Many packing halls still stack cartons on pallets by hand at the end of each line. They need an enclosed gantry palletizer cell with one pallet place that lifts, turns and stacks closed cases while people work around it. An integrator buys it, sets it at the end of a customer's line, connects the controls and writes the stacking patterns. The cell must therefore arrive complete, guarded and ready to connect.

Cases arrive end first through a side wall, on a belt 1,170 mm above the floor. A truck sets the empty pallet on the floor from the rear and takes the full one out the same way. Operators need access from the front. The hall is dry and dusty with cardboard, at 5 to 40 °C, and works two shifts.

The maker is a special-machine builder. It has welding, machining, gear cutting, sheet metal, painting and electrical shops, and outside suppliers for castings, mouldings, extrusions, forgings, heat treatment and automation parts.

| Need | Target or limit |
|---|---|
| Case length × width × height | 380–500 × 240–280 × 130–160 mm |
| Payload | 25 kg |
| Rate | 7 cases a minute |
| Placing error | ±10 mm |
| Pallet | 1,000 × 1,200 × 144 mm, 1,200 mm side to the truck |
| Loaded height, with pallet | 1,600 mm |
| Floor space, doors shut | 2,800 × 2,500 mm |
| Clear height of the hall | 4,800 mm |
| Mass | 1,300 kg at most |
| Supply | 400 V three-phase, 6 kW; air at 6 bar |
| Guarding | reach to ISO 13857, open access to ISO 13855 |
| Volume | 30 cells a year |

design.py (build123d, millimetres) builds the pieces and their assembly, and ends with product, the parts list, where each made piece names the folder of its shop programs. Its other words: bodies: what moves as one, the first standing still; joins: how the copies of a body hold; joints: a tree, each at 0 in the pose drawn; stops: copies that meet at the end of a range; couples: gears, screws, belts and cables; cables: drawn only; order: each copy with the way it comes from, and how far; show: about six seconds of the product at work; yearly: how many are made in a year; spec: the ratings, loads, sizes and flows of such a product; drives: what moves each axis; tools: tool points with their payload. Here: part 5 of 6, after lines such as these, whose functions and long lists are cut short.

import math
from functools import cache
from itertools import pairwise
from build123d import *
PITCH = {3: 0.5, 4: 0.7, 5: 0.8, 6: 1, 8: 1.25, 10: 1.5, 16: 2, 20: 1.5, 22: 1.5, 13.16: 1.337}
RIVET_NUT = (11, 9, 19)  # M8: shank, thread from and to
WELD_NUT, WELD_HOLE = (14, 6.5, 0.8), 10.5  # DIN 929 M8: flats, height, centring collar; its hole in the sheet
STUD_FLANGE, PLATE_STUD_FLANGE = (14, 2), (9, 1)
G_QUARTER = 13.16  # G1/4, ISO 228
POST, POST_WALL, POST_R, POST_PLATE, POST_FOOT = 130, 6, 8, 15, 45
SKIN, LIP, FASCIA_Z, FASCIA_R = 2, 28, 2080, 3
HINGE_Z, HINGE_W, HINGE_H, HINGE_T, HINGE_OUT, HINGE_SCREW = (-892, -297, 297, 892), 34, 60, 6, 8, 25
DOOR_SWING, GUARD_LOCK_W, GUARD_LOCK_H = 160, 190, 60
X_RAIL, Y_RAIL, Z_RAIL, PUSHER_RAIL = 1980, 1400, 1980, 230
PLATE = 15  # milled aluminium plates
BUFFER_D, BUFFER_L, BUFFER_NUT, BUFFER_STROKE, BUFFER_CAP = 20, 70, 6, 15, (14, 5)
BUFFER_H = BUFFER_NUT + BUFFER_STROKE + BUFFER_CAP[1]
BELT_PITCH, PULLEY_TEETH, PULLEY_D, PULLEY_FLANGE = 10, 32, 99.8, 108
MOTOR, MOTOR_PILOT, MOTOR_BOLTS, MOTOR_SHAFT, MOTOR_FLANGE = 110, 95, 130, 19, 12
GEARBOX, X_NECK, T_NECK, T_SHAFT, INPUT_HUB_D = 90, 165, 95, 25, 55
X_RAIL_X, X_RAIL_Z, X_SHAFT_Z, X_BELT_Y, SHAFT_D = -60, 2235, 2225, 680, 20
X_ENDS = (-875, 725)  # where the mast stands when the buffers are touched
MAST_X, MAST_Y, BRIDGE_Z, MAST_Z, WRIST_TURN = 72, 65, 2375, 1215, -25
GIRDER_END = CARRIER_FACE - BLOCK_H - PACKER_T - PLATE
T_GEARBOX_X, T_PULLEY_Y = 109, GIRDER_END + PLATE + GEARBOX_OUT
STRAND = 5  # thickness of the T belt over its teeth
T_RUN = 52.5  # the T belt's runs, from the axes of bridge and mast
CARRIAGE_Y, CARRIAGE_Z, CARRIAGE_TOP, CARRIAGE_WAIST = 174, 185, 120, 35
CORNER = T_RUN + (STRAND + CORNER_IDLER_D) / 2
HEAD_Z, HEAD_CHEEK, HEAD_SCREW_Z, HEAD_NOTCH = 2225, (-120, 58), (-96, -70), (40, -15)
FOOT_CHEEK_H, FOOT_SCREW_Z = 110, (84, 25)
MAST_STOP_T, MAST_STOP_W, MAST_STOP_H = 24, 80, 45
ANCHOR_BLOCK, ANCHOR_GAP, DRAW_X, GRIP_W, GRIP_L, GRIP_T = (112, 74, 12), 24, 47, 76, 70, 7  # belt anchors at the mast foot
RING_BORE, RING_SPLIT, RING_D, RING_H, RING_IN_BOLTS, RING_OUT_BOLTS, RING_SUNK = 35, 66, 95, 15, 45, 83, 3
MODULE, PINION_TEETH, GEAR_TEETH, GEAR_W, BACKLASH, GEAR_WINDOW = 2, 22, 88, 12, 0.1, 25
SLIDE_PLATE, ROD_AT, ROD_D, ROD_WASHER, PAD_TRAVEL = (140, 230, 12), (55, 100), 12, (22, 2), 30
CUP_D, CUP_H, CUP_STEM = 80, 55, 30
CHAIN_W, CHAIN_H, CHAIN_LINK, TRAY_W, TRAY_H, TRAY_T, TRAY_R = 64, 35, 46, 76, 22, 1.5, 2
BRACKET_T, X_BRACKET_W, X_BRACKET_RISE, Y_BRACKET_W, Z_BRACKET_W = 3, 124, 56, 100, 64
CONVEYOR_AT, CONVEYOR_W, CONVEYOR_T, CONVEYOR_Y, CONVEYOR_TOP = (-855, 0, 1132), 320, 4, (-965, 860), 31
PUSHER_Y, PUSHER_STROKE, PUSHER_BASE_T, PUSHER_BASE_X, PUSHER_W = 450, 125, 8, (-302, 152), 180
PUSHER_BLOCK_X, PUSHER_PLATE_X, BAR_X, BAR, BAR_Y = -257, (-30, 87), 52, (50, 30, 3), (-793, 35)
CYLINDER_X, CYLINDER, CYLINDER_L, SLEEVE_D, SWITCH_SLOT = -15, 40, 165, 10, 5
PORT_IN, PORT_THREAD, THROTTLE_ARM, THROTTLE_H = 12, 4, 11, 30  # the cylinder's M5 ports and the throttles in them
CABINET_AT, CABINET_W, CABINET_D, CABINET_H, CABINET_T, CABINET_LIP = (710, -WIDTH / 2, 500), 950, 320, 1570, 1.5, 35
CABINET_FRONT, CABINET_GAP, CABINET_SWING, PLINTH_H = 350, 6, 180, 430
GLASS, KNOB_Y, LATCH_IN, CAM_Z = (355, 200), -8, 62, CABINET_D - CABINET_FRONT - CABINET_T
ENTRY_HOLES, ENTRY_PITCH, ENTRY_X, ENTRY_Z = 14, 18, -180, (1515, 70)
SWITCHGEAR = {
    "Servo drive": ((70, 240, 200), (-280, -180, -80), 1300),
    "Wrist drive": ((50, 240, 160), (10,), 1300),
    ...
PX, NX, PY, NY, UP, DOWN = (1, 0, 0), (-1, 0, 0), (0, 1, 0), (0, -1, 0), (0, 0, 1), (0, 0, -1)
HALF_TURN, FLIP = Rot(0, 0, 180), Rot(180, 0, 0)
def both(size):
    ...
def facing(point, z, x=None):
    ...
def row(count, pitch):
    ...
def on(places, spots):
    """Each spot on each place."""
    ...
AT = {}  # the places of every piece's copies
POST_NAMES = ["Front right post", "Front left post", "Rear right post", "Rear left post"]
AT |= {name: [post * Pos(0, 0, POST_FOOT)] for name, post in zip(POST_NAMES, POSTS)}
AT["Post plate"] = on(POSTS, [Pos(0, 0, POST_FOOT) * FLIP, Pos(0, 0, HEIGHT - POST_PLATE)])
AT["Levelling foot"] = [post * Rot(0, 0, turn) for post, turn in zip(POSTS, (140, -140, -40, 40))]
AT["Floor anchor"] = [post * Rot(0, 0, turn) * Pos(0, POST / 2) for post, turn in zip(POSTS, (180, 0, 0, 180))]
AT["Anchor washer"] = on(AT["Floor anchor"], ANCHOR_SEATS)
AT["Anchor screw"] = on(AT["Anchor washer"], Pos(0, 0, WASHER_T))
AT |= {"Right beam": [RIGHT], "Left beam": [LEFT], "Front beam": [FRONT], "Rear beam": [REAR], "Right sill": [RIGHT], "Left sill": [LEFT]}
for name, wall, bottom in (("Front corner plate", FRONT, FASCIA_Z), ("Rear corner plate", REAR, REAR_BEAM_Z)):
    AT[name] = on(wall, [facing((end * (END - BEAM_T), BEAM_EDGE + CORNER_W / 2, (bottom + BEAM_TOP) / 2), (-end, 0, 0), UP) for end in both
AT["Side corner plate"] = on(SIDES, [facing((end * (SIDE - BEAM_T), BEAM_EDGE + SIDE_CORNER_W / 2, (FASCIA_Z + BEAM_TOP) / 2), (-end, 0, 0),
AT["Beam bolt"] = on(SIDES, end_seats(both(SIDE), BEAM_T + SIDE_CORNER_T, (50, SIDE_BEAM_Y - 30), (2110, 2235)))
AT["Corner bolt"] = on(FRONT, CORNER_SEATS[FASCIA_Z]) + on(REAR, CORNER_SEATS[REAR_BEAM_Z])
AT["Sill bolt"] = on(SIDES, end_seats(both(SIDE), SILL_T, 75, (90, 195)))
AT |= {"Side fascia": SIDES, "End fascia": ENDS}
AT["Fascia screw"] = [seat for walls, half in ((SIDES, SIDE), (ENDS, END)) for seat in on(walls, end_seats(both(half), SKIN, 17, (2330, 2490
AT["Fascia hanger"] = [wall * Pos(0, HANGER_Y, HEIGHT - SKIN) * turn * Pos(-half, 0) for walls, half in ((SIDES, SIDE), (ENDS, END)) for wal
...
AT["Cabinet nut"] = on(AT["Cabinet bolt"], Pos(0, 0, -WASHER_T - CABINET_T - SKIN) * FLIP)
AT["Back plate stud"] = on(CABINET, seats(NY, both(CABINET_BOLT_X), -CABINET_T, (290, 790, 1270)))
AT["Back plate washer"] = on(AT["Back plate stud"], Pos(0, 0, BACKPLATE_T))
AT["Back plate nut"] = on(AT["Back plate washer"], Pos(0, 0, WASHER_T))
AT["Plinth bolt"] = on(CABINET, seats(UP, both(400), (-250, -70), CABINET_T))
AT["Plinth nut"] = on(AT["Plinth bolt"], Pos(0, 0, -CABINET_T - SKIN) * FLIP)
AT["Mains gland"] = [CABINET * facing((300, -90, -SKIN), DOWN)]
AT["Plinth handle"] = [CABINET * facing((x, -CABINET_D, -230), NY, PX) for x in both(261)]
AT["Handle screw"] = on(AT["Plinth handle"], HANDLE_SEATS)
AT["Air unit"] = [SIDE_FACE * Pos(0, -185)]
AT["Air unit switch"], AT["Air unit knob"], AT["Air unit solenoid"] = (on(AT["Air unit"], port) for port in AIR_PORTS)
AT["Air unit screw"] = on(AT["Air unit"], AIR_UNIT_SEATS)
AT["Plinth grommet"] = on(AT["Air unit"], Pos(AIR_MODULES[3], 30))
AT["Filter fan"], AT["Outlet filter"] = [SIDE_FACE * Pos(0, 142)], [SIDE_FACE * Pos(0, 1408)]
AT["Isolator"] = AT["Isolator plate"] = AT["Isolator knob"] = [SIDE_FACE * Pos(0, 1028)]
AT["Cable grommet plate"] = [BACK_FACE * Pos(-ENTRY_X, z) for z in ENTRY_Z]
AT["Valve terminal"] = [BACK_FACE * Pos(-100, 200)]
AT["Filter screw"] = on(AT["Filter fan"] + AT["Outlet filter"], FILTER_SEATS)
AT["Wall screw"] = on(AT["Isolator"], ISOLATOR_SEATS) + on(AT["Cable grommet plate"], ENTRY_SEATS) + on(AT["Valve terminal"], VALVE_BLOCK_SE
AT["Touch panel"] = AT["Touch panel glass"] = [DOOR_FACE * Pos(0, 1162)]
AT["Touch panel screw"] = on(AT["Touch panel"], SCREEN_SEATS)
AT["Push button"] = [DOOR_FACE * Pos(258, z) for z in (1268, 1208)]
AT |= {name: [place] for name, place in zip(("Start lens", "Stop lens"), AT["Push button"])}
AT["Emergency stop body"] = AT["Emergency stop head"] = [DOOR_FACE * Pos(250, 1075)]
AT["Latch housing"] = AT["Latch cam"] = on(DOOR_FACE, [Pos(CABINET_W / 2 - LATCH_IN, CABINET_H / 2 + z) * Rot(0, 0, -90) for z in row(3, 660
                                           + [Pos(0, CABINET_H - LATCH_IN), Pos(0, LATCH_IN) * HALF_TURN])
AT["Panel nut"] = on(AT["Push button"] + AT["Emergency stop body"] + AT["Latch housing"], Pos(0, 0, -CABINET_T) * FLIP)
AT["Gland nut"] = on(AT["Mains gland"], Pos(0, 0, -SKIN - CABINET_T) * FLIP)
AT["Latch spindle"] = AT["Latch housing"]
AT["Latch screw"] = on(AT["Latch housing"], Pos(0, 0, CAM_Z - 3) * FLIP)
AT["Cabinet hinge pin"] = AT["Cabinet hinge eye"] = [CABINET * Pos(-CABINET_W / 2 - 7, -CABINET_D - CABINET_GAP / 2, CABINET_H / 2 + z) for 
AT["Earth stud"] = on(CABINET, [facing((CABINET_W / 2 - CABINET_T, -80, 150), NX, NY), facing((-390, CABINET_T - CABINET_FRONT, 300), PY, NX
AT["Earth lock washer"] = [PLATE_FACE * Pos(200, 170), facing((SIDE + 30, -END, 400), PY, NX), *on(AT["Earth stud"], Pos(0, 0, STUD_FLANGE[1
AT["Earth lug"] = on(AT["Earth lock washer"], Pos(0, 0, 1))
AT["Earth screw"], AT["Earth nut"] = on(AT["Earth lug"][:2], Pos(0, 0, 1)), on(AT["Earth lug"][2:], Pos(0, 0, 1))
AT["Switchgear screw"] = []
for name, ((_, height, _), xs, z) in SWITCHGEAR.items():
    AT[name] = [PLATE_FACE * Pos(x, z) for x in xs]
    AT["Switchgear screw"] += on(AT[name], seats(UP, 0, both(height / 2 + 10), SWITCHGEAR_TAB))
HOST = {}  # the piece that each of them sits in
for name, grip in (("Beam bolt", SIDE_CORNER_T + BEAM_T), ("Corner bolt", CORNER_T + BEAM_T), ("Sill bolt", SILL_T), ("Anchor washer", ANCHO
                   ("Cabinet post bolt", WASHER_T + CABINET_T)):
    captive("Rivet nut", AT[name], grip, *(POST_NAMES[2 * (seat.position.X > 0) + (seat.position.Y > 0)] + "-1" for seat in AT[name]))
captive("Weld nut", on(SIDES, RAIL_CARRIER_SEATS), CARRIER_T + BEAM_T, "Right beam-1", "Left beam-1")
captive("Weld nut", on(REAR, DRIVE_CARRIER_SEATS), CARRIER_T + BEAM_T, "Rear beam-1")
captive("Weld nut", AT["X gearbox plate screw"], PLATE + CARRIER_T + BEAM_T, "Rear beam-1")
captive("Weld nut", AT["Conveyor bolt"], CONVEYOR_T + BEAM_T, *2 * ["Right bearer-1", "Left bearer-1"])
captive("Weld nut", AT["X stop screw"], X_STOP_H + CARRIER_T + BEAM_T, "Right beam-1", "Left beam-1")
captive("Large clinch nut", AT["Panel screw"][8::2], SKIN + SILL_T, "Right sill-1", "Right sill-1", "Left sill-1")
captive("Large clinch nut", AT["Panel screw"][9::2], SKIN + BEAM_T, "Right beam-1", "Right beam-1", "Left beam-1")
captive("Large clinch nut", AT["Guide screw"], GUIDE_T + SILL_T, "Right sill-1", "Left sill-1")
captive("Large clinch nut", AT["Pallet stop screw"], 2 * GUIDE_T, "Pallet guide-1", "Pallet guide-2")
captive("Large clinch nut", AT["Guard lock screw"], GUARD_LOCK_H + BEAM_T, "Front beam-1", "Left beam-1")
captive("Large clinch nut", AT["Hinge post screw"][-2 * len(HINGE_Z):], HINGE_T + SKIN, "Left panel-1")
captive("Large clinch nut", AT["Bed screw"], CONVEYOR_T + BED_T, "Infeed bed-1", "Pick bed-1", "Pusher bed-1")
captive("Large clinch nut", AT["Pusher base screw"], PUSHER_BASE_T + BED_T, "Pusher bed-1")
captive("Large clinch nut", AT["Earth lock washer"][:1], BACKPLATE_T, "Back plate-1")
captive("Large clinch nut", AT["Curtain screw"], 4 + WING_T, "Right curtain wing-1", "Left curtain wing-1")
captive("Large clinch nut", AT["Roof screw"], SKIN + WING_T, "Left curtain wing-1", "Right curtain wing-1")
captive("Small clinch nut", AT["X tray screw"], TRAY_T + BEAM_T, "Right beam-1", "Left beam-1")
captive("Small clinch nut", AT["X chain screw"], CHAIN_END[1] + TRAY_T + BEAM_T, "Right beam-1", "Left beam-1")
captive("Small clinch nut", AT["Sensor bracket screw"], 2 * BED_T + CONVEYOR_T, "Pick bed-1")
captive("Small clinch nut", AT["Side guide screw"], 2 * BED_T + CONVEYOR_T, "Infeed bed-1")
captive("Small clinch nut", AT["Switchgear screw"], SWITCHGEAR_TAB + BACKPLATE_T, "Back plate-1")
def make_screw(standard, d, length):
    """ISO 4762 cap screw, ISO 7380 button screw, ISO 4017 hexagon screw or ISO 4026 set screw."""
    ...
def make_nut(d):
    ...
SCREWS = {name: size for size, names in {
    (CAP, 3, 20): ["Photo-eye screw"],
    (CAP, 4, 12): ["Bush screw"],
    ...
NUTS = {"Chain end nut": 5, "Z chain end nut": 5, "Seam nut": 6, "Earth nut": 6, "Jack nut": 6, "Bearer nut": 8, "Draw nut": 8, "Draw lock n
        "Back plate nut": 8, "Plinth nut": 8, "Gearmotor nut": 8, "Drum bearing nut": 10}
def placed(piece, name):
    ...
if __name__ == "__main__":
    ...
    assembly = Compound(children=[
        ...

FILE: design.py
        *placed(make_screw(*SCREWS["Pinion set screw"]), "Pinion set screw"),  # Pinion set screw
        *placed(make_screw(*SCREWS["Drum set screw"]), "Drum set screw"),  # Drum set screw
        *placed(make_screw(*SCREWS["X set screw"]), "X set screw"),  # X set screw
        *placed(make_screw(*SCREWS["Bridge set screw"]), "Bridge set screw"),  # Bridge set screw
        *placed(make_nut(NUTS["Chain end nut"]), "Chain end nut"),  # Chain end nut
        *placed(make_nut(NUTS["Z chain end nut"]), "Z chain end nut"),  # Z chain end nut
        *placed(make_nut(NUTS["Jack nut"]), "Jack nut"),  # Jack nut
        *placed(make_nut(NUTS["Seam nut"]), "Seam nut"),  # Seam nut
        *placed(make_nut(NUTS["Earth nut"]), "Earth nut"),  # Earth nut
        *placed(make_nut(NUTS["Bearer nut"]), "Bearer nut"),  # Bearer nut
        *placed(make_nut(NUTS["Draw nut"]), "Draw nut"),  # Draw nut
        *placed(make_nut(NUTS["Draw lock nut"]), "Draw lock nut"),  # Draw lock nut
        *placed(make_nut(NUTS["Cabinet nut"]), "Cabinet nut"),  # Cabinet nut
        *placed(make_nut(NUTS["Back plate nut"]), "Back plate nut"),  # Back plate nut
        *placed(make_nut(NUTS["Plinth nut"]), "Plinth nut"),  # Plinth nut
        *placed(make_nut(NUTS["Gearmotor nut"]), "Gearmotor nut"),  # Gearmotor nut
        *placed(make_nut(NUTS["Drum bearing nut"]), "Drum bearing nut"),  # Drum bearing nut
    ])


# ---------------------------------------------------------------- pieces

S235, DC01, DX51D, C45, SHAFT_STEEL = "mild steel S235", "steel DC01", "galvanised steel DX51D", "steel C45", "hardened shaft steel"
SS301, SS303, SS304, NBR = "stainless spring steel 301", "stainless steel 303", "stainless steel 304", "rubber NBR"
AL5052, AL6061, AL6063 = "aluminium 5052-H32", "aluminium 6061-T6", "aluminium 6063-T6"
GREY, SILVER, BLUE, BLACK = "#4b4f56 paint", "#c4c7cb paint", "#1f6fd0 paint", "#1d1d1f paint"
ZINC, BRUSHED, STAINLESS, BRIGHT, BLACKENED = "zinc steel", "brushed stainless steel", "stainless steel", "ground steel", "blackened steel"
ANODISED, BLACK_ANODISED, RUBBER, WHITE_BELT = "anodised aluminium", "black anodised aluminium", "black rubber", "#ececec rubber"
BLACK_PLASTIC, DARK_PLASTIC, LIGHT_PLASTIC = "black plastic", "dark grey plastic", "#b9babc plastic"
RED_PLASTIC, YELLOW_PLASTIC, ORANGE_PLASTIC = "#dc1a1a plastic", "#efe21c plastic", "#f0641e plastic"


def made(folder, material, finish):
    return {"folder": folder, "material": material, "finish": finish}


def bought(name, material, finish, grams, threads=None):
    return {"bought": name, "material": material, "finish": finish, "grams": grams} | ({"threads": threads} if threads else {})


def xyz(vector):
    return [round(v, 3) + 0 for v in vector]


def point(place, *local):
    return xyz((place * Pos(*local)).position)


def heading(place, local=UP):
    return xyz((place * Pos(local)).position - place.position)


def threads(spots, d, start, depth, male=False):
    return [{"male": male, "d": d, "pitch": PITCH[d], "from": point(spot, 0, 0, -start), "to": point(spot, 0, 0, -depth)} for spot in on(spots, Pos())]


def rail_unit(length):
    return f"profile rail and carriage 20, standard, {length} long, 17.8 kN"


def gearbox_threads(neck):
    return threads(on([Pos(), HALF_TURN], GEARBOX_SEATS), 8, 6, 22) + threads(on(Pos(0, 0, neck), MOTOR_SEATS), 8, MOTOR_FLANGE, MOTOR_FLANGE + 16)


X_MOTOR_UNIT = "servo motor 400 V 1 kW, 3.2 N m, 3000 rpm, with absolute encoder and holding brake 4.5 N m"
T_MOTOR_UNIT = "servo motor 400 V 1.5 kW, 4.8 N m, 3000 rpm, with absolute encoder and holding brake 9 N m"
X_GEARBOX_UNIT = "right-angle planetary gearbox 90, ratio 10, two output shafts, clamping input hub"
T_GEARBOX_UNIT = "right-angle planetary gearbox 90, ratio 10, long keyed output shaft, clamping input hub"
WRIST_UNIT = "servo gear motor 400 V 200 W with absolute encoder and planetary head, 6 N m at 300 rpm"
GEARMOTOR_UNIT = "worm gear motor 400 V 180 W, 12 N m at 90 rpm, hollow shaft 20"
CYLINDER_UNIT = "compact air cylinder ISO 21287, bore 25, stroke 125, 6 bar, with a 24 V switch for each end"
COUPLING_UNIT = "jaw coupling 65 x 90 with clamping hubs, bore 20, each gripping with 85 N m"
RING_UNIT = "bolted crossed roller bearing 35 x 95 x 15, static 22.3 kN"
FLANGE_UNIT = "two-bolt flange bearing with set screw, for a shaft of 20"
ROLLER_UNIT = "conveyor roller 70 x 306 on ball bearings, tapped spindle"
CUP_UNIT = "bellows suction cup 80 mm, 1.5 folds, silicone, on a stem G1/4 with flow valve, 170 N"
HINGE_UNIT = "die-cast guard hinge 60 x 68, opens 160 degrees"
LATCH_UNIT = "quarter-turn latch M22, square 8"
CURTAIN_UNIT = "safety light curtain, 1730 high, resolution 14, 24 V 6 W"
BEACON_UNIT = "LED signal tower, red, amber and green, 24 V 5 W"
ISOLATOR_UNIT = "enclosed rotary main switch, 400 V 32 A"
SCREEN_UNIT = "touch panel 15.6 inch, 24 V 25 W"
BUTTON_UNIT = "industrial push button 22 mm, momentary, flush, lit 24 V"
STOP_UNIT = "emergency stop with yellow collar and mushroom head, 22 mm hole, two NC contacts"
AIR_UNIT = "air preparation unit G1/2 with a branch ahead of its soft-start and dump valve, 6 bar"
BLOCK_THREADS = threads(BLOCK_SEATS, 5, PLATE, PLATE + 6)
PULLEY_THREAD = threads(facing((PULLEY_D / 2, 0, 0), PX), 6, 3, 34)
AIR_STUD = threads(Pos(), 16, 0, 9, True)
BUFFER = bought("hydraulic shock absorber M20 x 1.5, stroke 15, 70 J, or 150 J as an emergency stop", "steel", BLACKENED, 150,
                threads(Pos(0, 0, BUFFER_NUT), BUFFER_D, 0, BUFFER_L, True))
BUFFER_LOCK_NUT = bought("lock nut M20 x 1.5", "steel", BLACKENED, 9, threads(FLIP, BUFFER_D, 0, BUFFER_NUT))
GROMMET = bought("push-in edge grommet for a hole of 38", "rubber", RUBBER, 3)
PANEL_NUT = bought("lock nut M22 x 1.5", "brass", "nickel", 10, threads(FLIP, 22, 0, 5))

PIECES = {
    "Front right post": made("front_right_post", S235, GREY),
    "Front left post": made("front_left_post", S235, GREY),
    "Rear right post": made("rear_right_post", S235, GREY),
    "Rear left post": made("rear_left_post", S235, GREY),
    "Post plate": made("post_plate", S235, GREY),
    "Floor anchor": made("floor_anchor", S235, BLACK),
    "Right beam": made("right_beam", S235, GREY),
    "Left beam": made("left_beam", S235, GREY),
    "Front beam": made("front_beam", S235, GREY),
    "Rear beam": made("rear_beam", S235, GREY),
    "Front corner plate": made("front_corner_plate", S235, GREY),
    "Rear corner plate": made("rear_corner_plate", S235, GREY),
    "Right sill": made("right_sill", S235, GREY),
    "Left sill": made("left_sill", S235, GREY),
    "Side fascia": made("side_fascia", DC01, GREY),
    "End fascia": made("end_fascia", DC01, GREY),
    "Fascia hanger": made("fascia_hanger", SS304, BRUSHED),
    "Sign plate": made("sign_plate", DC01, BLUE),
    "Pallet guide": made("pallet_guide", S235, GREY),
    "Pallet stop": made("pallet_stop", S235, GREY),
    "Infeed panel": made("infeed_panel", DC01, GREY),
    "Window panel": made("window_panel", DC01, GREY),
    "Left panel": made("left_panel", DC01, GREY),
    "Right bearer": made("right_bearer", S235, GREY),
    "Left bearer": made("left_bearer", S235, GREY),
    "Left door skin": made("left_door_skin", DC01, GREY),
    "Right door skin": made("right_door_skin", DC01, GREY),
    "Door stile": made("door_stile", DC01, GREY),
    "Door pull": made("door_pull", DC01, BLUE),
    "Right curtain wing": made("right_curtain_wing", S235, GREY),
    "Left curtain wing": made("left_curtain_wing", S235, GREY),
    "Curtain roof": made("curtain_roof", DC01, GREY),
    "Rail carrier": made("rail_carrier", S235, SILVER),
    "Drive carrier": made("drive_carrier", S235, SILVER),
    "X stop": made("x_stop", AL6061, ANODISED),
    "Gearbox plate": made("gearbox_plate", AL6061, ANODISED),
    "Half shaft": made("half_shaft", SHAFT_STEEL, BRIGHT),
    "Bearing block": made("bearing_block", AL6061, ANODISED),
    "Tension cheek": made("tension_cheek", AL6061, ANODISED),
    "X idler": made("x_idler", AL6061, ANODISED),
    "Corner idler": made("corner_idler", AL6061, BLACK_ANODISED),
    "Head idler": made("head_idler", AL6061, BLACK_ANODISED),
    "X idler axle": made("x_idler_axle", SS303, STAINLESS),
    "Corner axle": made("corner_axle", C45, BLACKENED),
    "Head axle": made("head_axle", SS303, STAINLESS),
    "Short spacer": made("short_spacer", SS303, STAINLESS),
    "Long spacer": made("long_spacer", SS303, STAINLESS),
    "Pulley spacer": made("pulley_spacer", SS303, STAINLESS),
    "X belt clamp": made("x_belt_clamp", AL6061, ANODISED),
    "X clamp lid": made("x_clamp_lid", SS304, BRUSHED),
    "X tray": made("x_tray", SS304, BRUSHED),
    "Y tray": made("y_tray", DX51D, ZINC),
    "Front girder": made("front_girder", AL6063, ANODISED),
    "Rear girder": made("rear_girder", AL6063, ANODISED),
    "Left end plate": made("left_end_plate", AL6061, ANODISED),
    "Right end plate": made("right_end_plate", AL6061, ANODISED),
    "Rail packer": made("rail_packer", SS304, BRUSHED),
    "Bridge leaf": made("bridge_leaf", SS301, STAINLESS),
    "Leaf strip": made("leaf_strip", SS304, BRUSHED),
    "Bridge gusset": made("bridge_gusset", DX51D, ZINC),
    "Large face plate": made("large_face_plate", SS304, BRUSHED),
    "Small face plate": made("small_face_plate", AL5052, BLACK_ANODISED),
    "Girder flag": made("girder_flag", SS304, BRUSHED),
    "X chain bracket": made("x_chain_bracket", SS304, BRUSHED),
    "Front carriage plate": made("front_carriage_plate", AL6061, ANODISED),
    "Rear carriage plate": made("rear_carriage_plate", AL6061, ANODISED),
    "Y chain bracket": made("y_chain_bracket", SS304, BRUSHED),
    "Z cable bracket": made("z_cable_bracket", SS304, BRUSHED),
    "Carriage tie": made("carriage_tie", SS303, STAINLESS),
    "Mast": made("mast", AL6063, ANODISED),
    "Head cheek": made("head_cheek", AL6061, ANODISED),
    "Rear head cheek": made("rear_head_cheek", AL6061, ANODISED),
    "Head cap": made("head_cap", DC01, BLACK),
    "Mast stop": made("mast_stop", AL6061, ANODISED),
    "Foot cheek": made("foot_cheek", AL6061, ANODISED),
    "Belt anchor": made("belt_anchor", AL6061, ANODISED),
    "Belt grip": made("belt_grip", AL6061, ANODISED),
    "Foot plate": made("foot_plate", AL6061, ANODISED),
    "Wrist gear": made("wrist_gear", C45, BLACKENED),
    "Wrist pinion": made("wrist_pinion", C45, BLACKENED),
    "Centring ring": made("centring_ring", SS303, STAINLESS),
    "Slide plate": made("slide_plate", AL6061, ANODISED),
    "Guide rod": made("guide_rod", SHAFT_STEEL, BRIGHT),
    "Vacuum plate": made("vacuum_plate", AL6061, ANODISED),
    "Channel lid": made("channel_lid", AL5052, ANODISED),
    "Channel gasket": made("channel_gasket", NBR, RUBBER),
    "Front conveyor cheek": made("front_conveyor_cheek", DX51D, ZINC),
    "Rear conveyor cheek": made("rear_conveyor_cheek", DX51D, ZINC),
    "Infeed bed": made("infeed_bed", DX51D, ZINC),
    "Pick bed": made("pick_bed", DX51D, ZINC),
    "Pusher bed": made("pusher_bed", DX51D, ZINC),
    "Sensor bracket": made("sensor_bracket", S235, ZINC),
    "Side guide": made("side_guide", SS304, BRUSHED),
    "Take-up block": made("take_up_block", S235, ZINC),
    "Drum tube": made("drum_tube", S235, ZINC),
    "Drum disc": made("drum_disc", S235, ZINC),
    "Drum shaft": made("drum_shaft", S235, ZINC),
    "Gearmotor standoff": made("gearmotor_standoff", SS303, STAINLESS),
    "Pusher base": made("pusher_base", S235, ZINC),
    "Pusher plate": made("pusher_plate", AL6061, ANODISED),
    "Pusher bar": made("pusher_bar", AL6063, ANODISED),
    "Pusher cover": made("pusher_cover", S235, ZINC),
    "Cylinder bracket": made("cylinder_bracket", S235, ZINC),
    "Case stop": made("case_stop", S235, ZINC),
    "Cabinet shell": made("cabinet_shell", SS304, BRUSHED),
    "Cabinet floor": made("cabinet_floor", SS304, BRUSHED),
    "Cabinet roof": made("cabinet_roof", SS304, BRUSHED),
    "Cabinet door": made("cabinet_door", SS304, BRUSHED),
    "Door frame upright": made("door_frame_upright", SS304, STAINLESS),
    "Door frame rail": made("door_frame_rail", SS304, STAINLESS),
    "Back plate": made("back_plate", DX51D, ZINC),
    "Plinth": made("plinth", DC01, GREY),
    "Plinth lid": made("plinth_lid", DC01, GREY),
    "Side corner plate": made("side_corner_plate", S235, GREY),
    "Levelling foot": bought("levelling foot M16 x 60 with anchor lug, 800 kg", "steel", "black steel", 520, threads(Pos(0, 0, 85), 16, 0, 59, True)),
    "Pallet": bought("wooden pallet 1000 x 1200, EN 13698-2", "pine", "pine", 28000) | {"prop": True},
    "Infeed tape": bought("acrylic foam glazing tape 12 x 1.1, 2.4 m", "foam", RUBBER, 22),
    "Tall tape": bought("acrylic foam glazing tape 12 x 1.1, 4.1 m", "foam", RUBBER, 38),
    "Left tape": bought("acrylic foam glazing tape 12 x 1.1, 2.8 m", "foam", RUBBER, 26),
    "Left door tape": bought("acrylic foam glazing tape 12 x 1.1, 4.3 m, left", "foam", RUBBER, 40),
    "Right door tape": bought("acrylic foam glazing tape 12 x 1.1, 4.3 m, right", "foam", RUBBER, 40),
    "Infeed pane": bought("polycarbonate safety glazing 5 mm, 603 x 588", "PC", "clear", 2130),
    "Tall pane": bought("polycarbonate safety glazing 5 mm, 401 x 1633", "PC", "clear", 3930),
    "Left pane": bought("polycarbonate safety glazing 5 mm, 523 x 903", "PC", "clear", 2830),
    "Left door pane": bought("polycarbonate safety glazing 5 mm, 564 x 1583, left", "PC", "clear", 5360),
    "Right door pane": bought("polycarbonate safety glazing 5 mm, 564 x 1583, right", "PC", "clear", 5360),
    "Hinge frame leaf": bought(HINGE_UNIT, "zinc", BLACK, 110),
    "Hinge door leaf": bought(HINGE_UNIT, "zinc", BLACK, 110, threads(HINGE_DOOR_SEATS, 6, SKIN, 12)),
    "Guard lock": bought("magnetic guard lock with coded safety switch for two leaves, 500 N a leaf and 30 N when off, 24 V 10 W", "PBT", BLACK_PLASTIC, 1300),
    "Lock armature": bought("armature plate with coded target for a magnetic guard lock", "steel", "nickel", 130),
    "Light curtain": bought(CURTAIN_UNIT, "aluminium", "#b9b523 paint", 1900),
    "Light curtain window": bought(CURTAIN_UNIT, "acrylic", BLACK_PLASTIC, 500),
    "Beacon base": bought(BEACON_UNIT, "PC", BLACK_PLASTIC, 420, threads(Pos(), 16, 0, POST_PLATE, True)),
    "Beacon green lens": bought(BEACON_UNIT, "PC", "#1fe02a plastic", 60),
    "Beacon amber lens": bought(BEACON_UNIT, "PC", "#ffd93b plastic", 60),
    "Beacon red lens": bought(BEACON_UNIT, "PC", "#f5352e plastic", 60),
    "X rail": bought(rail_unit(X_RAIL), "bearing steel", BRIGHT, 4380),
    "X block": bought(rail_unit(X_RAIL), "bearing steel", BRIGHT, 290, BLOCK_THREADS),
    "Y rail": bought(rail_unit(Y_RAIL), "bearing steel", BRIGHT, 3090),
    "Y block": bought(rail_unit(Y_RAIL), "bearing steel", BRIGHT, 290, BLOCK_THREADS),
    "Z rail": bought(rail_unit(Z_RAIL), "bearing steel", BRIGHT, 4380),
    "Z block": bought(rail_unit(Z_RAIL), "bearing steel", BRIGHT, 290, BLOCK_THREADS),
    "Pusher rail": bought(rail_unit(PUSHER_RAIL), "bearing steel", BRIGHT, 510),
    "Pusher block": bought(rail_unit(PUSHER_RAIL), "bearing steel", BRIGHT, 290, BLOCK_THREADS),
    "X buffer": BUFFER,
    "Y buffer": BUFFER,
    "Z buffer": BUFFER,
    "X buffer nut": BUFFER_LOCK_NUT,
    "Y buffer nut": BUFFER_LOCK_NUT,
    "Z buffer nut": BUFFER_LOCK_NUT,
    "X motor": bought(X_MOTOR_UNIT, "aluminium", BLACK, 4100),
    "X motor rotor": bought(X_MOTOR_UNIT, "steel", BRIGHT, 900),
    "Bridge motor": bought(T_MOTOR_UNIT, "aluminium", BLACK, 5700),
    "Bridge motor rotor": bought(T_MOTOR_UNIT, "steel", BRIGHT, 1300),
    "X gearbox": bought(X_GEARBOX_UNIT, "aluminium", "aluminium", 3900, gearbox_threads(X_NECK)),
    "X gearbox input": bought(X_GEARBOX_UNIT, "steel", BRIGHT, 900, threads(Pos(0, 0, X_NECK) * INPUT_SEAT, 6, 9, 27)),
    "X gearbox output": bought(X_GEARBOX_UNIT, "steel", BRIGHT, 700),
    "Bridge gearbox": bought(T_GEARBOX_UNIT, "aluminium", "aluminium", 3300, gearbox_threads(T_NECK)),
    "Bridge gearbox input": bought(T_GEARBOX_UNIT, "steel", BRIGHT, 600, threads(Pos(0, 0, T_NECK) * INPUT_SEAT, 6, 9, 27)),
    "Bridge gearbox output": bought(T_GEARBOX_UNIT, "steel", BRIGHT, 900),
    "Coupling hub": bought(COUPLING_UNIT, "aluminium", "aluminium", 290, threads(HUB_SEAT, 8, 11, 33)),
    "Coupling spider": bought(COUPLING_UNIT, "TPU", RED_PLASTIC, 35),
    "X pulley": bought("timing pulley T10, 32 teeth, 32 mm belt, bore 20, keyway", "aluminium", "aluminium", 780, PULLEY_THREAD),
    "Bridge pulley": bought("timing pulley T10, 32 teeth, 50 mm belt, bore 25, keyway", "aluminium", "aluminium", 1090, PULLEY_THREAD),
    "X key": bought("parallel key DIN 6885 A 6 x 6 x 32", "steel", BRIGHT, 9),
    "Drum key": bought("parallel key DIN 6885 A 6 x 6 x 32", "steel", BRIGHT, 9),
    "Shaft bearing inner ring": {"bought": "BEARING 6204"},
    "Shaft bearing outer ring": {"bought": "BEARING 6204"},
    "Outboard bearing inner ring": {"bought": "BEARING 6005"},
    "Outboard bearing outer ring": {"bought": "BEARING 6005"},
    "Idler bearing inner ring": {"bought": "BEARING 6002"},
    "Idler bearing outer ring": {"bought": "BEARING 6002"},
    "X belt": bought("timing belt T10, 32 wide, steel cords, open, 4570 long", "rubber", WHITE_BELT, 690) | {"flexible": True},
    "T belt end": bought("clamped end of the timing belt T10, 50 wide, steel cords, which is 7540 long in all", "rubber", WHITE_BELT, 20) | {"flexible": True},
    "X cable chain": bought("cable chain 64 x 35, radius 118, with end brackets", "PA6", BLACK_PLASTIC, 1100),
    "Y cable chain": bought("cable chain 64 x 35, radius 65, with end brackets", "PA6", BLACK_PLASTIC, 850),
    "Z cable chain": bought("cable chain 38 x 22, radius 70, with end brackets", "PA6", BLACK_PLASTIC, 320),
    "Chain end": bought("end bracket with tie comb for a cable chain 64 x 35", "PA6", BLACK_PLASTIC, 35),
    "Z chain end": bought("end bracket with tie comb for a cable chain 38 x 22", "PA6", BLACK_PLASTIC, 15),
    "Lead grommet": GROMMET,
    "Plinth grommet": GROMMET,
    "Wing grommet": GROMMET,
    "Lead clamp": bought("split cable clamp for three leads", "PA6", BLACK_PLASTIC, 12),
    "Wrist bearing outer ring": bought(RING_UNIT, "bearing steel", BRIGHT, 371),
    "Wrist bearing inner ring": bought(RING_UNIT, "bearing steel", BRIGHT, 249, threads(RING_IN_SEATS, 4, 0, RING_H)),
    "Cable liner": bought("polyamide tube 24 x 1.5, 50 long", "PA6", BLACK_PLASTIC, 6),
    "Bar sleeve": bought("distance sleeve 6.4 x 10 x 27", "steel", ZINC, 10),
    "Wrist motor": bought(WRIST_UNIT, "aluminium", BLACK, 1800, threads(WRIST_MOTOR_SEATS, 5, PLATE, PLATE + 12)),
    "Wrist motor shaft": bought(WRIST_UNIT, "steel", BRIGHT, 200),
    "Flange dowel": {"bought": "ISO2338 6x16"},
    "Guide bush": bought("long flanged linear ball bushing LMF12L, 12 x 21 x 57, 657 N", "bearing steel", BRIGHT, 130),
    "Stop ring": bought("distance ring 12.2 x 21 x 2", "PA6", BLACK_PLASTIC, 0.5),
    "Rod washer": bought("large washer DIN 440, 6.6 x 22 x 2", "steel", ZINC, 5),
    "Cup fitting": bought(CUP_UNIT, "brass", "nickel", 85, threads(FLIP, G_QUARTER, 0, 9.5, True)),
    "Suction cup": bought(CUP_UNIT, "silicone rubber", "#2f6fc4 rubber", 35) | {"flexible": True},
    "Crash sensor": bought("miniature photoelectric sensor with background suppression, 10 to 100 mm, 24 V", "PBT", ORANGE_PLASTIC, 20),
    "Ejector": bought("multistage vacuum ejector, 170 l/min, with suction valve open at rest and blow-off valve 24 V, check valve and silencer, 6 bar", "aluminium", "aluminium", 220),
    "Vacuum switch": bought("vacuum switch with sensor splitter, 24 V", "PBT", RED_PLASTIC, 50),
    "Drum bearing housing": bought(FLANGE_UNIT, "cast iron", BLACK, 390),
    "Drum bearing inner ring": bought(FLANGE_UNIT, "bearing steel", BRIGHT, 72, threads(facing((14, 0, 29.5), PX), 4, 0, 4)),
    "Tail roller": bought(ROLLER_UNIT, "steel", ZINC, 1300),
    "Tail spindle": bought(ROLLER_UNIT, "steel", BRIGHT, 560, threads(SPINDLE_ENDS, 8, 0, 16)),
    "Infeed belt": bought("ribbed conveyor belt, 300 wide, closed by a hinge lacing", "rubber", "#55524f rubber", 1500) | {"flexible": True},
    "Pick belt": bought("smooth conveyor belt, 300 wide, closed by a hinge lacing", "rubber", "#2c4fa8 rubber", 1600) | {"flexible": True},
    "Conveyor gearbox": bought(GEARMOTOR_UNIT, "aluminium", "aluminium", 2000),
    "Conveyor motor": bought(GEARMOTOR_UNIT, "aluminium", BLACK, 4300),
    "Gearmotor hollow shaft": bought(GEARMOTOR_UNIT, "steel", BRIGHT, 500),
    "Photo-eye": bought("photoelectric sensor with background suppression, 24 V", "PBT", ORANGE_PLASTIC, 25),
    "Pusher cylinder": bought(CYLINDER_UNIT, "aluminium", "aluminium", 480, threads(CYLINDER_SEATS, 5, CONVEYOR_T, 16) + threads(CYLINDER_PORTS, 5, 0, PORT_THREAD + 1)),
    "Pusher rod": bought(CYLINDER_UNIT, "stainless steel", BRIGHT, 130, threads(facing((PUSHER_BLOCK_X + PUSHER_PLATE_X[1] - CYLINDER_X, 0, 0), PX), 8, 0, 12, True)),
    "Cylinder switch": bought(CYLINDER_UNIT, "PA6", BLACK_PLASTIC, 3),
    "Cylinder throttle": bought("one-way flow control fitting M5, meter-out, with lock nut and swivel socket for a tube of 6", "brass", "nickel", 12, threads(Pos(), 5, 0, PORT_THREAD, True)),
    "Door seal": bought("soft foam door seal 10 x 4.8, self-adhesive", "foam", RUBBER, 40),
    "Cabinet hinge pin": bought("weld-on hinge 12 x 70, stainless", "stainless steel 304", STAINLESS, 70),
    "Cabinet hinge eye": bought("weld-on hinge 12 x 70, stainless", "stainless steel 304", STAINLESS, 45),
    "Latch housing": bought(LATCH_UNIT, "stainless steel", STAINLESS, 50, threads(Pos(), 22, 0, 24, True)),
    "Latch spindle": bought(LATCH_UNIT, "stainless steel", "black steel", 30, threads(facing((0, 0, CAM_Z - 3), DOWN), 5, 0, 12)),
    "Latch cam": bought("cam 42 for a quarter-turn latch", "steel", ZINC, 25),
    "Filter fan": bought("filter fan 265, 24 V 20 W", "ABS", LIGHT_PLASTIC, 1500, threads(FILTER_SEATS, 5, CABINET_T, 10)),
    "Outlet filter": bought("outlet filter 265", "ABS", LIGHT_PLASTIC, 500, threads(FILTER_SEATS, 5, CABINET_T, 10)),
    "Isolator": bought(ISOLATOR_UNIT, "PC", "#e6e6e6 plastic", 1300, threads(ISOLATOR_SEATS, 5, CABINET_T, 10)),
    "Isolator plate": bought(ISOLATOR_UNIT, "PC", YELLOW_PLASTIC, 40),
    "Isolator knob": bought(ISOLATOR_UNIT, "PA6", RED_PLASTIC, 80),
    "Touch panel": bought(SCREEN_UNIT, "aluminium", GREY, 3600, threads(SCREEN_SEATS, 5, CABINET_T, 10)),
    "Touch panel glass": bought(SCREEN_UNIT, "glass", "#f2f3f5 plastic", 350),
    "Push button": bought(BUTTON_UNIT, "PA6", BLACK_PLASTIC, 45, threads(Pos(), 22, 0, 14, True)),
    "Reset button": bought(BUTTON_UNIT, "PA6", BLACK_PLASTIC, 45, threads(Pos(), 22, 0, 14, True)),
    "Start lens": bought(BUTTON_UNIT, "PC", "#58e36b plastic", 3),
    "Stop lens": bought(BUTTON_UNIT, "PC", RED_PLASTIC, 3),
    "Reset lens": bought(BUTTON_UNIT, "PC", "#2f6fe0 plastic", 3),
    "Emergency stop body": bought(STOP_UNIT, "PA6", YELLOW_PLASTIC, 60, threads(Pos(), 22, 0, 14, True)),
    "Emergency stop head": bought(STOP_UNIT, "PA6", RED_PLASTIC, 15),
    "Plinth handle": bought("recessed handle 135 x 90", "PA6", BLACK_PLASTIC, 90, threads(HANDLE_SEATS, 5, SKIN, 9)),
    "Air unit": bought(AIR_UNIT, "aluminium", LIGHT_PLASTIC, 3200, threads(AIR_UNIT_SEATS, 5, SKIN, 10) + threads(AIR_PORTS, 16, 0, 10)),
    "Air unit knob": bought(AIR_UNIT, "PA6", "#1466b8 plastic", 90, AIR_STUD),
    "Air unit solenoid": bought(AIR_UNIT, "PA6", BLACK_PLASTIC, 200, AIR_STUD),
    "Air unit switch": bought(AIR_UNIT, "PA6", DARK_PLASTIC, 120, AIR_STUD),
    "Cable grommet plate": bought("cable entry plate with fourteen grommets and strain relief", "PA6", BLACK_PLASTIC, 110, threads(ENTRY_SEATS, 5, CABINET_T, 9.5)),
    "Mains gland": bought("cable gland M22 x 1.5", "PA6", LIGHT_PLASTIC, 14, threads(Pos(), 22, 0, 11, True)),
    "Valve terminal": bought("valve terminal with two solenoid valves and a separate load supply, 24 V 3 W, 6 bar", "aluminium", LIGHT_PLASTIC, 650, threads(VALVE_BLOCK_SEATS, 5, CABINET_T, 10)),
    "Servo drive": bought("servo drive 400 V, 6 A, 18 A peak, with 24 V logic supply, safe stop 1, safe speed and position limits, and brake output", "PC-ABS", DARK_PLASTIC, 2700),
    "Wrist drive": bought("servo drive 400 V, 1.5 A, with 24 V logic supply and safe stop 1", "PC-ABS", DARK_PLASTIC, 1700),
    "Mains filter": bought("three-phase mains filter 400 V 20 A", "steel", ZINC, 1500),
    "Braking resistor": bought("braking resistor 47 ohm with thermal cut-out", "aluminium", "aluminium", 1200),
    "PLC": bought("PLC and motion controller with inputs and outputs, 24 V 25 W", "PC-ABS", LIGHT_PLASTIC, 1200),
    "Safety controller": bought("safety controller, two channels, 24 V 8 W", "PC-ABS", YELLOW_PLASTIC, 600),
    "Network switch": bought("Ethernet switch, 24 V 4 W", "aluminium", DARK_PLASTIC, 300),
    "Power supply": bought("power supply 400 V to 24 V 20 A, buffered for 0.5 s", "aluminium", "aluminium", 1500),
    "Circuit protector": bought("electronic circuit breaker 24 V, ten channels of 1 to 4 A", "PC-ABS", LIGHT_PLASTIC, 300),
    "Circuit breakers": bought("circuit breakers and fuses, 400 V 16 A", "PA6", LIGHT_PLASTIC, 1100),
    "Contactor": bought("safety contactor 400 V 18 A, coil 24 V", "PA6", DARK_PLASTIC, 500),
    "Inverter": bought("frequency inverter 400 V 0.37 kW", "PC-ABS", DARK_PLASTIC, 1100),
    "Terminal row": bought("terminal blocks with earth bar on a DIN rail", "PA6", LIGHT_PLASTIC, 1500),
    "Pull nut": {"bought": "CLINCH M5"},
    "Armature nut": {"bought": "CLINCH M5"},
    "Earth stud": bought("weld-on earthing stud with flange, thread M6", "stainless steel 304", STAINLESS, 5, threads(FLIP, 6, STUD_FLANGE[1], 12, True)),
    "Back plate stud": bought("weld stud with flange ISO 13918 PT, thread M8, 16 long", "stainless steel 304", STAINLESS, 6, threads(FLIP, 8, PLATE_STUD_FLANGE[1], 16, True)),
    "Earth lock washer": bought("serrated lock washer DIN 6798 A, for M6", "steel", ZINC, 0.4),
    "Earth lug": bought("crimped ring lug DIN 46234, 6 mm2, for M6", "copper", "tin", 2),
    "Large clinch nut": {"bought": "CLINCH M6"},
    "Small clinch nut": {"bought": "CLINCH M5"},
    "Weld nut": bought("hexagon weld nut DIN 929 M8", "steel", BRIGHT, 5, threads(FLIP, 8, 0, WELD_NUT[1])),
    "Rivet nut": bought("blind rivet nut M8, small head, grip 4 to 6", "steel", ZINC, 6, threads(FLIP, 8, *RIVET_NUT[1:])) | {"set": True},
    "Anchor washer": {"bought": "ISO7089 M8"},
    "Cabinet washer": {"bought": "ISO7089 M8"},
    "Back plate washer": {"bought": "ISO7089 M8"},
    "X block washer": {"bought": "ISO7089 M5"},
    "Tail sleeve": bought("distance sleeve 8.4 x 16 x 10", "steel", ZINC, 11),
    "Panel nut": PANEL_NUT,
    "Gland nut": PANEL_NUT,
    "Reset nut": PANEL_NUT,
    **{name: {"bought": f"{standard} M{d}x{length}"} for name, (standard, d, length) in SCREWS.items()},
    **{name: {"bought": f"ISO4032 M{d}"} for name, d in NUTS.items()},
}

# ---------------------------------------------------------------- what moves


def copies(*names, part=0, of=1):
    """The copies of those pieces; with of, that share of each."""
    return [f"{name}-{k + 1}" for name in names for k in range(len(AT[name]) * part // of, len(AT[name]) * (part + 1) // of)]


def place_of(copy):
    name, _, number = copy.rpartition("-")
    return AT[name][int(number) - 1]


def pairs(many, few, how):
    """Joins each copy of the first piece to its copy of the second."""
    a, b = copies(many), few if isinstance(few, list) else copies(few)
    return [[copy, b[k * len(b) // len(a)], how] for k, copy in enumerate(a)]


def joint(name, kind, fixed, place, axis=UP, moves=None, **more):
    return {"name": name, "type": kind, "on": fixed, "moves": moves or name, "at": xyz(place.position), "axis": heading(place, axis), **more}


ROLLERS, AXLES = copies("X idler", "Corner idler", "Head idler"), copies("X idler axle", "Corner axle", "Head axle")
IDLER_BODIES = {"right X idler": "frame", "left X idler": "frame", "lower right idler": "carriage", "upper right idler": "carriage",
                "lower left idler": "carriage", "upper left idler": "carriage", "head idler": "mast"}
DOORS = ["front left door", "front right door", "side rear door", "side front door"]
DOOR_SKINS, DOOR_TAPES, DOOR_PANES = ([f"{hand} door {piece}-{k}" for k in (1, 2) for hand in ("Left", "Right")] for piece in ("skin", "tape", "pane"))
WINDOWS = [("Infeed panel", "Infeed tape", "Infeed pane"), ("Window panel", "Tall tape", "Tall pane"), ("Left panel", "Left tape", "Left pane")]
LATCHES = [f"latch {k + 1}" for k in range(len(AT["Latch cam"]))]
INNER_RINGS = copies("Idler bearing inner ring")
SHAFT_BLOCKS, OUTBOARD_BLOCKS = copies("Bearing block")[:4], copies("Bearing block")[4:]
CHAIN_ENDS = [copies("Chain end", "Chain end screw", "Chain end nut", part=k, of=3) for k in range(3)]

BODIES = {
    "frame": copies(*POST_NAMES),
    "bridge": copies("X block", "X block screw", "X belt clamp", "X clamp lid", "X clamp screw", "X lid screw", "Front girder", "Rear girder",
                     "Girder screw", "Left end plate", "Right end plate", "Y rail", "Y rail screw", "Y buffer", "Bridge gearbox", "Bridge motor",
                     "X chain bracket", "X bracket screw", "Y tray", "Y tray screw", "Y cable chain", "Y chain screw", "Gearbox plate screw", "Y buffer nut",
                     "X block washer", "Rail packer", "Bridge leaf", "Leaf strip", "Leaf screw", "Strip screw", "Bridge gusset", "Gusset screw",
                     "Large face plate", "Small face plate", "Girder flag", "Flag screw", "Outboard bearing outer ring", "Outboard block screw")
    + CHAIN_ENDS[0] + CHAIN_ENDS[1] + copies("Lead grommet", of=2) + OUTBOARD_BLOCKS
    + [copy for k in (1, 2) for copy in copies("Gearbox plate", "Gearbox screw", "Motor screw", part=k, of=3)],
    "carriage": copies("Y block", "Y block screw", "Z block", "Z block screw", "Front carriage plate", "Rear carriage plate", "Corner axle",
                       "Long spacer", "Carriage tie", "Carriage screw", "Y chain bracket", "Z cable bracket", "Carriage bracket screw",
                       "Z chain end", "Z chain end screw", "Z chain end nut", "Lead clamp", "Lead clamp screw")
    + CHAIN_ENDS[2] + INNER_RINGS[4:12],
    "mast": copies("Mast", "Z rail", "Z rail screw", "Head cheek", "Head axle", "Head axle screw", "Head cap", "Head cap screw", "Mast stop", "Mast stop screw",
                   "Z buffer", "Mast cheek screw", "Foot cheek", "Foot plate", "Foot plate screw", "Belt anchor", "Belt grip", "T belt end", "Grip screw",
                   "Draw screw", "Draw nut", "Wrist bearing outer ring", "Wrist bearing screw", "Wrist motor", "Wrist motor screw",
                   "Rear head cheek", "Z buffer nut", "Draw lock nut", "Z cable chain", "Z chain screw")
    + copies("Lead grommet", part=1, of=2) + INNER_RINGS[12:] + copies("Short spacer", part=2, of=3),
    "wrist": copies("Wrist bearing inner ring", "Wrist gear", "Gear screw", "Centring ring", "Cable liner", "Flange dowel", "Flange screw", "Slide plate", "Guide rod",
                    "Guide rod screw", "Rod washer", "Rod end screw", "Crash sensor", "Crash sensor screw"),
    "gripper": copies("Vacuum plate", "Channel gasket", "Channel lid", "Channel screw", "Guide bush", "Bush screw", "Stop ring", "Cup fitting", "Suction cup",
                      "Ejector", "Vacuum switch", "Ejector screw"),
    "X shaft": copies("X gearbox output", "Coupling hub", "Coupling spider", "Coupling screw", "Half shaft", "X key", "X pulley", "X set screw", "Pulley spacer", "Shaft bearing inner ring"),
    "X rotor": copies("X motor rotor", "X gearbox input") + ["Input hub screw-1"],
    "wrist pinion": copies("Wrist motor shaft", "Wrist pinion", "Pinion set screw"),
    "pusher": copies("Pusher block", "Pusher block screw", "Pusher plate", "Pusher bar", "Bar sleeve", "Pusher cover", "Pusher bar screw", "Pusher rod"),
    "cabinet door": copies("Cabinet door", "Door seal", "Cabinet hinge eye", "Touch panel", "Touch panel glass", "Touch panel screw", "Push button", "Start lens",
                           "Stop lens", "Emergency stop body", "Latch housing", "Panel nut", "Door frame upright", "Door frame rail")
    + ["Earth stud-2", "Earth lock washer-4", "Earth lug-4", "Earth nut-2"],
    "emergency stop": copies("Emergency stop head"),
    "main switch": copies("Isolator knob"),
}
for k, side in enumerate(("right", "left")):
    BODIES[f"{side} pulley"] = copies("Bridge gearbox output", "Bridge pulley", "Bridge set screw", "Outboard bearing inner ring", part=k, of=2)
    BODIES[f"{side} rotor"] = copies("Bridge motor rotor", "Bridge gearbox input", part=k, of=2) + [f"Input hub screw-{k + 2}"]
for k, belt in enumerate(("infeed", "pick")):
    BODIES[f"{belt} drum"] = copies("Drum tube", "Drum disc", "Drum shaft", "Drum key", "Drum bearing inner ring", "Drum set screw", "Gearmotor hollow shaft", part=k, of=2)
    BODIES[f"{belt} tail"] = copies("Tail roller", part=k, of=2)
for k, name in enumerate(IDLER_BODIES):
    BODIES[name] = [ROLLERS[k], *copies("Idler bearing outer ring", part=k, of=len(ROLLERS))]
for k, name in enumerate(DOORS):
    BODIES[name] = [DOOR_SKINS[k], DOOR_TAPES[k], DOOR_PANES[k]]
    BODIES[name] += copies("Door stile", "Door pull", "Pull screw", "Pull nut", "Hinge door leaf", "Hinge door screw", "Lock armature", "Armature screw", "Armature nut",
                           part=k, of=len(DOORS))
for k, name in enumerate(LATCHES):
    BODIES[name] = copies("Latch spindle", "Latch cam", "Latch screw", part=k, of=len(LATCHES))

JOINS = [
    *pairs("Post plate", copies(*POST_NAMES), "weld"),  # MAG
    *pairs("Front corner plate", "Front beam", "weld"), *pairs("Rear corner plate", "Rear beam", "weld"),  # fillets of 4
    *pairs("Side corner plate", copies("Right beam", "Left beam"), "weld"),  # fillets of 4
    *pairs("Door stile", DOOR_SKINS, "weld"),  # stitched
    *pairs("Drum disc", "Drum tube", "weld"), *pairs("Drum disc", "Drum shaft", "weld"),
    ["Cabinet floor-1", "Cabinet shell-1", "weld"], ["Cabinet roof-1", "Cabinet shell-1", "weld"], ["Plinth lid-1", "Plinth-1", "weld"],  # TIG, which also fills the corner reliefs
    *pairs("Cabinet hinge pin", "Cabinet shell", "weld"), *pairs("Cabinet hinge eye", "Cabinet door", "weld"),
    *([tape, piece, "glue"] for skin, tape, pane in [*zip(DOOR_SKINS, DOOR_TAPES, DOOR_PANES), *(copies(*names) for names in WINDOWS)] for piece in (skin, pane)),
    ["Sign plate-1", "Side fascia-2", "glue"], ["Touch panel glass-1", "Touch panel-1", "glue"],
    *([plate, "Front girder-1", "glue"] for plate in copies("Large face plate", "Small face plate")),
    *([tube, piece, "glue"] for tube in copies("Door frame upright", "Door frame rail") for piece in copies("Cabinet door", "Door seal")),
    ["Cable liner-1", "Centring ring-1", "glue"],
    *pairs("Idler bearing outer ring", ROLLERS, "press"), *pairs("Shaft bearing outer ring", SHAFT_BLOCKS, "press"),
    *pairs("Outboard bearing outer ring", OUTBOARD_BLOCKS, "press"), *pairs("Outboard bearing inner ring", "Bridge gearbox output", "press"),  # the shaft is k6
    *pairs("Shaft bearing inner ring", "Half shaft", "press"),  # a transition fit on the h6 shaft, set with retaining compound
    # Rivet nuts are upset behind the wall. Clinch nuts hold by a knurl and an undercut; they are drawn with plain shanks
    *([host, nut, {"Rivet": "stake", "Weld": "weld"}.get(nut.split()[0], "press")] for nut, host in HOST.items()),
    *pairs("Pull nut", copies("Door stile")[1::2], "press"), *pairs("Earth stud", copies("Cabinet shell", "Cabinet door"), "weld"),
    *pairs("Armature nut", copies("Door stile")[1::2], "press"), *pairs("Back plate stud", "Cabinet shell", "weld"),
    # Grommets are pushed in by hand and hold by a lip behind the wall, which is left off
    *pairs("Lead grommet", ["Right end plate-1", "Front girder-1", "Mast-1", "Foot cheek-2"], "press"), ["Plinth grommet-1", "Plinth-1", "press"],
    ["Wing grommet-1", "Right curtain wing-1", "press"],
    ["Flange dowel-1", "Wrist gear-1", "press"],  # m6 in H7, drawn at its nominal size
    *pairs("Coupling hub", ["Half shaft-1", "X gearbox output-1", "Half shaft-2", "X gearbox output-1"], "clamp"),
    *pairs("X gearbox input", "X motor rotor", "clamp"), *pairs("Bridge gearbox input", "Bridge motor rotor", "clamp"),
]

# Each stroke runs from buffer to buffer; the controller stops 15 short of them.
X_RANGE = [end - MAST_X for end in X_ENDS]
Y_RANGE = [end - MAST_Y for end in both(GIRDER_END - BUFFER_H - CARRIAGE_Y)]
Z_RANGE = [BRIDGE_Z - MAST_Z - stop - end for stop, end in zip((HEAD_Z + HEAD_SCREW_Z[0] - BRACKET_T, FOOT_SCREW_Z[0]), both(CARRIAGE_Z + BUFFER_H + MAST_STOP_T / 2))]
TOOL, TRAVEL_Z = point(GRIPPER, 0, 0, -PLATE - CUP_STEM - CUP_H), 580

JOINTS = [
    joint("X", "slide", "frame", Pos(MAST_X, 0, X_RAIL_Z), PX, "bridge", range=X_RANGE, after={"Z": TRAVEL_Z}),  # the mast is lifted before it crosses the conveyor
    joint("Y", "slide", "bridge", CARRIAGE, PY, "carriage", range=Y_RANGE),
    joint("Z", "slide", "carriage", CARRIAGE, UP, "mast", range=Z_RANGE),
    joint("wrist", "hinge", "mast", WRIST, range=[turn - WRIST_TURN for turn in both(180)]),  # limited by its drive, for the leads' sake
    joint("collision slide", "slide", "wrist", GRIPPER, UP, "gripper", range=[0, PAD_TRAVEL], holds_by="load"),
    joint("X shaft", "hinge", "frame", AT["X gearbox"][0], PX),
    joint("X rotor", "hinge", "frame", AT["X motor"][0]),
    *(joint(f"{side} pulley", "hinge", "bridge", place, PX) for side, place in zip(("right", "left"), AT["Bridge gearbox"])),
    *(joint(f"{side} rotor", "hinge", "bridge", place) for side, place in zip(("right", "left"), AT["Bridge motor"])),
    *(joint(name, "hinge", fixed, place) for (name, fixed), place in zip(IDLER_BODIES.items(), IDLERS)),
    joint("wrist pinion", "hinge", "mast", AT["Wrist motor"][0]),
    *(joint(f"{belt} drum", "hinge", "frame", place, DOWN) for belt, place in zip(("infeed", "pick"), AT["Drum tube"])),
    *(joint(f"{belt} tail", "hinge", "frame", place, DOWN) for belt, place in zip(("infeed", "pick"), AT["Tail roller"])),
    joint("pusher", "slide", "frame", AT["Pusher plate"][0], PX, range=[0, PUSHER_STROKE]),
    # The guard locks hold the leaves shut by their armatures while the cell runs, and by a permanent magnet when it is off.
    *(joint(name, "hinge", "frame", leaf * Pos(0, -HINGE_OUT), DOWN, range=[0, DOOR_SWING]) for name, leaf in zip(DOORS, LEAVES)),
    joint("cabinet door", "hinge", "frame", AT["Cabinet hinge pin"][1], DOWN, range=[0, CABINET_SWING]),
    *(joint(name, "hinge", "cabinet door", place, range=[0, 90], holds_by=[f"Latch housing-{k + 1}", f"Latch spindle-{k + 1}"])
      for k, (name, place) in enumerate(zip(LATCHES, AT["Latch cam"]))),
    joint("emergency stop", "slide", "cabinet door", AT["Emergency stop head"][0], DOWN, range=[0, 5]),  # it latches as sold
    joint("main switch", "hinge", "frame", AT["Isolator"][0] * Pos(0, KNOB_Y), range=[0, 90]),
]
STOPS = [
    {"joint": "X", "at": X_RANGE[0], "between": ["Right end plate-1", "X buffer-1"]},
    {"joint": "X", "at": X_RANGE[1], "between": ["Right end plate-1", "X buffer-2"]},
    *({"joint": "Y", "at": end, "between": ["Front carriage plate-1", f"Y buffer-{k + 1}"]} for k, end in enumerate(Y_RANGE)),
    {"joint": "Z", "at": Z_RANGE[0], "between": ["Y chain bracket-1", "Z buffer-1"]},
    {"joint": "Z", "at": Z_RANGE[1], "between": ["Front carriage plate-1", "Z buffer-2"]},
    {"joint": "collision slide", "at": 0, "between": ["Guide bush-1", "Rod washer-1"]},
    {"joint": "collision slide", "at": PAD_TRAVEL, "between": ["Stop ring-1", "Slide plate-1"]},
]

REDUCTION, TURN_PER_MM = 10, 360 / (PULLEY_TEETH * BELT_PITCH)
COUPLES = [
    *({"follows": "X shaft", "drive": "X", "ratio": -TURN_PER_MM, "between": [f"X pulley-{k}", f"X belt clamp-{k}"], "belt": f"X belt-{k}"} for k in (1, 2)),
    {"follows": "X rotor", "drive": "X shaft", "ratio": REDUCTION, "between": ["X gearbox input-1", "X gearbox output-1"], "unit": True},
    {"follows": "left pulley", "drive": "Y", "ratio": TURN_PER_MM, "cable": True},
    {"follows": "right pulley", "drive": "Z", "ratio": -TURN_PER_MM, "cable": True},
    {"follows": "wrist pinion", "drive": "wrist", "ratio": -GEAR_TEETH / PINION_TEETH, "between": ["Wrist pinion-1", "Wrist gear-1"]},
]
for k, (side, belt) in enumerate((("right", "infeed"), ("left", "pick")), 1):
    COUPLES += [
        {"follows": f"{side} rotor", "drive": f"{side} pulley", "ratio": REDUCTION, "between": [f"Bridge gearbox input-{k}", f"Bridge gearbox output-{k}"], "unit": True},
        {"follows": f"{side} X idler", "drive": "X shaft", "between": [f"X idler-{k}", f"X pulley-{k}"], "belt": f"X belt-{k}"},
        {"follows": f"{belt} tail", "drive": f"{belt} drum", "between": [f"Tail roller-{k}", f"Drum tube-{k}"], "belt": f"{belt.capitalize()} belt-1"},
    ]

# Belt pull = motor torque x 10 x 0.95 / 50.9 mm; the drives limit the peaks to what the belts bear.
DRIVES = [
    {"joint": "X", "by": ["X motor-1", "X motor rotor-1"], "rated": 590, "peak": 1500, "speed": 1500, "brake": True},
    {"joint": "Y", "by": ["Bridge motor-2", "Bridge motor rotor-2"], "rated": 890, "peak": 1800, "speed": 1400, "brake": True, "with": "Z"},
    {"joint": "Z", "by": ["Bridge motor-1", "Bridge motor rotor-1"], "rated": 890, "peak": 1800, "speed": 1200, "brake": True, "with": "Y"},
    {"joint": "wrist", "by": ["Wrist motor-1", "Wrist motor shaft-1"], "rated": 20, "peak": 45, "speed": 350},
    {"joint": "infeed drum", "by": ["Conveyor gearbox-1", "Gearmotor hollow shaft-1"], "rated": 12, "peak": 24, "speed": 540},
    {"joint": "pick drum", "by": ["Conveyor gearbox-2", "Gearmotor hollow shaft-2"], "rated": 12, "peak": 24, "speed": 540},
    {"joint": "pusher", "by": ["Pusher cylinder-1", "Pusher rod-1"], "rated": 220, "peak": 245, "speed": 300},
]

# ---------------------------------------------------------------- cables


def route(body, corners, d, place=Pos()):
    """Points along straight runs, with a bend of three diameters at each corner."""
    corners = [(place * Pos(*corner)).position for corner in corners]
    ways = [(b - a).normalized() for a, b in pairwise(corners)]
    through = [(corners[0], ways[0])]
    for corner, (before, after) in zip(corners[1:], pairwise(ways)):
        through += [(corner - before * 3 * d, before), (corner + after * 3 * d, after)]
    return [[body, xyz(at), xyz(way)] for at, way in [*through, (corners[-1], ways[-1])]]


def cable(d, *stretches, finish=RUBBER):
    return {"d": d, "finish": finish, "through": [spot for stretch in stretches for spot in stretch]}


def chain_bend(body, place, chain, lane, height=CHAIN_H):
    z, radius = height / 2, chain[1]
    return [[body, point(place, x, lane, z + rise), heading(place, way)] for x, rise, way in ((0, 0, NX), (-radius, radius, UP), (0, 2 * radius, PX))]


def t_belt_strand(x, meshed):
    """The T belt changes its shape with every move, so it is drawn as strands side by side:
    mast foot, lower idler, pulley, upper idler, mast head, and down the other side"""
    def half(side, pulley):
        run, out, back = side * T_RUN, (0, side, 0), (0, -side, 0)
        return [("mast", MAST, run, ANCHOR_GAP + GRIP_L + 2 * BELT_PITCH, UP), ("carriage", CARRIAGE, run, -CORNER, UP),
                ("carriage", CARRIAGE, side * CORNER, -T_RUN, out), ("bridge", BRIDGE, side * T_PULLEY_Y, -T_RUN, out),
                (pulley if meshed else "bridge", BRIDGE, side * T_PULLEY_Y + run, 0, UP), ("bridge", BRIDGE, side * T_PULLEY_Y, T_RUN, back),
                ("carriage", CARRIAGE, side * CORNER, T_RUN, back), ("carriage", CARRIAGE, run, CORNER, UP), ("mast", MAST, run, HEAD_Z, UP)]

    spots = [*half(1, "left pulley"), ("mast", MAST, 0, HEAD_Z + T_RUN, NY), *((*spot[:4], -Vector(spot[4])) for spot in half(-1, "right pulley")[::-1])]
    return cable(STRAND, [[body, point(place, x, y, z), xyz(way)] for body, place, y, z, way in spots], finish=WHITE_BELT)


def tail(copy, x, depth, side):
    """Corners from a terminal under a device to the wiring lane at one side of the back plate."""
    place, below = place_of(copy), -SWITCHGEAR[copy.rpartition("-")[0]][0][1] / 2
    drop = point(place, x, below - 60, depth)
    return [point(place, x, below, depth), drop, [CABINET_AT[0] + side * WIRING_LANE, *drop[1:]]]


def wire(d, start, x0, end, x1, depth, side, finish=RUBBER):
    a, b = tail(start, x0, depth, side), tail(end, x1, depth, side)
    return cable(d, route("frame", a[:2] + b[1::-1] if a[2] == b[2] else a + b[::-1], d), finish=finish)

def leave(copy, x, depth, plate, hole, y):
    """Corners from a device out through one hole of a grommet plate, as far as y."""
    out_x, out_z = CABINET_AT[0] + ENTRY_X + row(ENTRY_HOLES, ENTRY_PITCH)[hole], CABINET_AT[2] + ENTRY_Z[plate]
    if copy.startswith("Servo drive"):  # their motor plugs are on top
        _, in_y, top = point(place_of(copy), 0, SWITCHGEAR["Servo drive"][0][1] / 2, depth)
        return [(out_x, in_y, top), (out_x, in_y, out_z), (out_x, y, out_z)]
    inside = tail(copy, x, depth, -1)
    lane_x, in_y, _ = inside[2]
    return [*inside, (lane_x, in_y, out_z), (out_x, in_y, out_z), (out_x, y, out_z)]
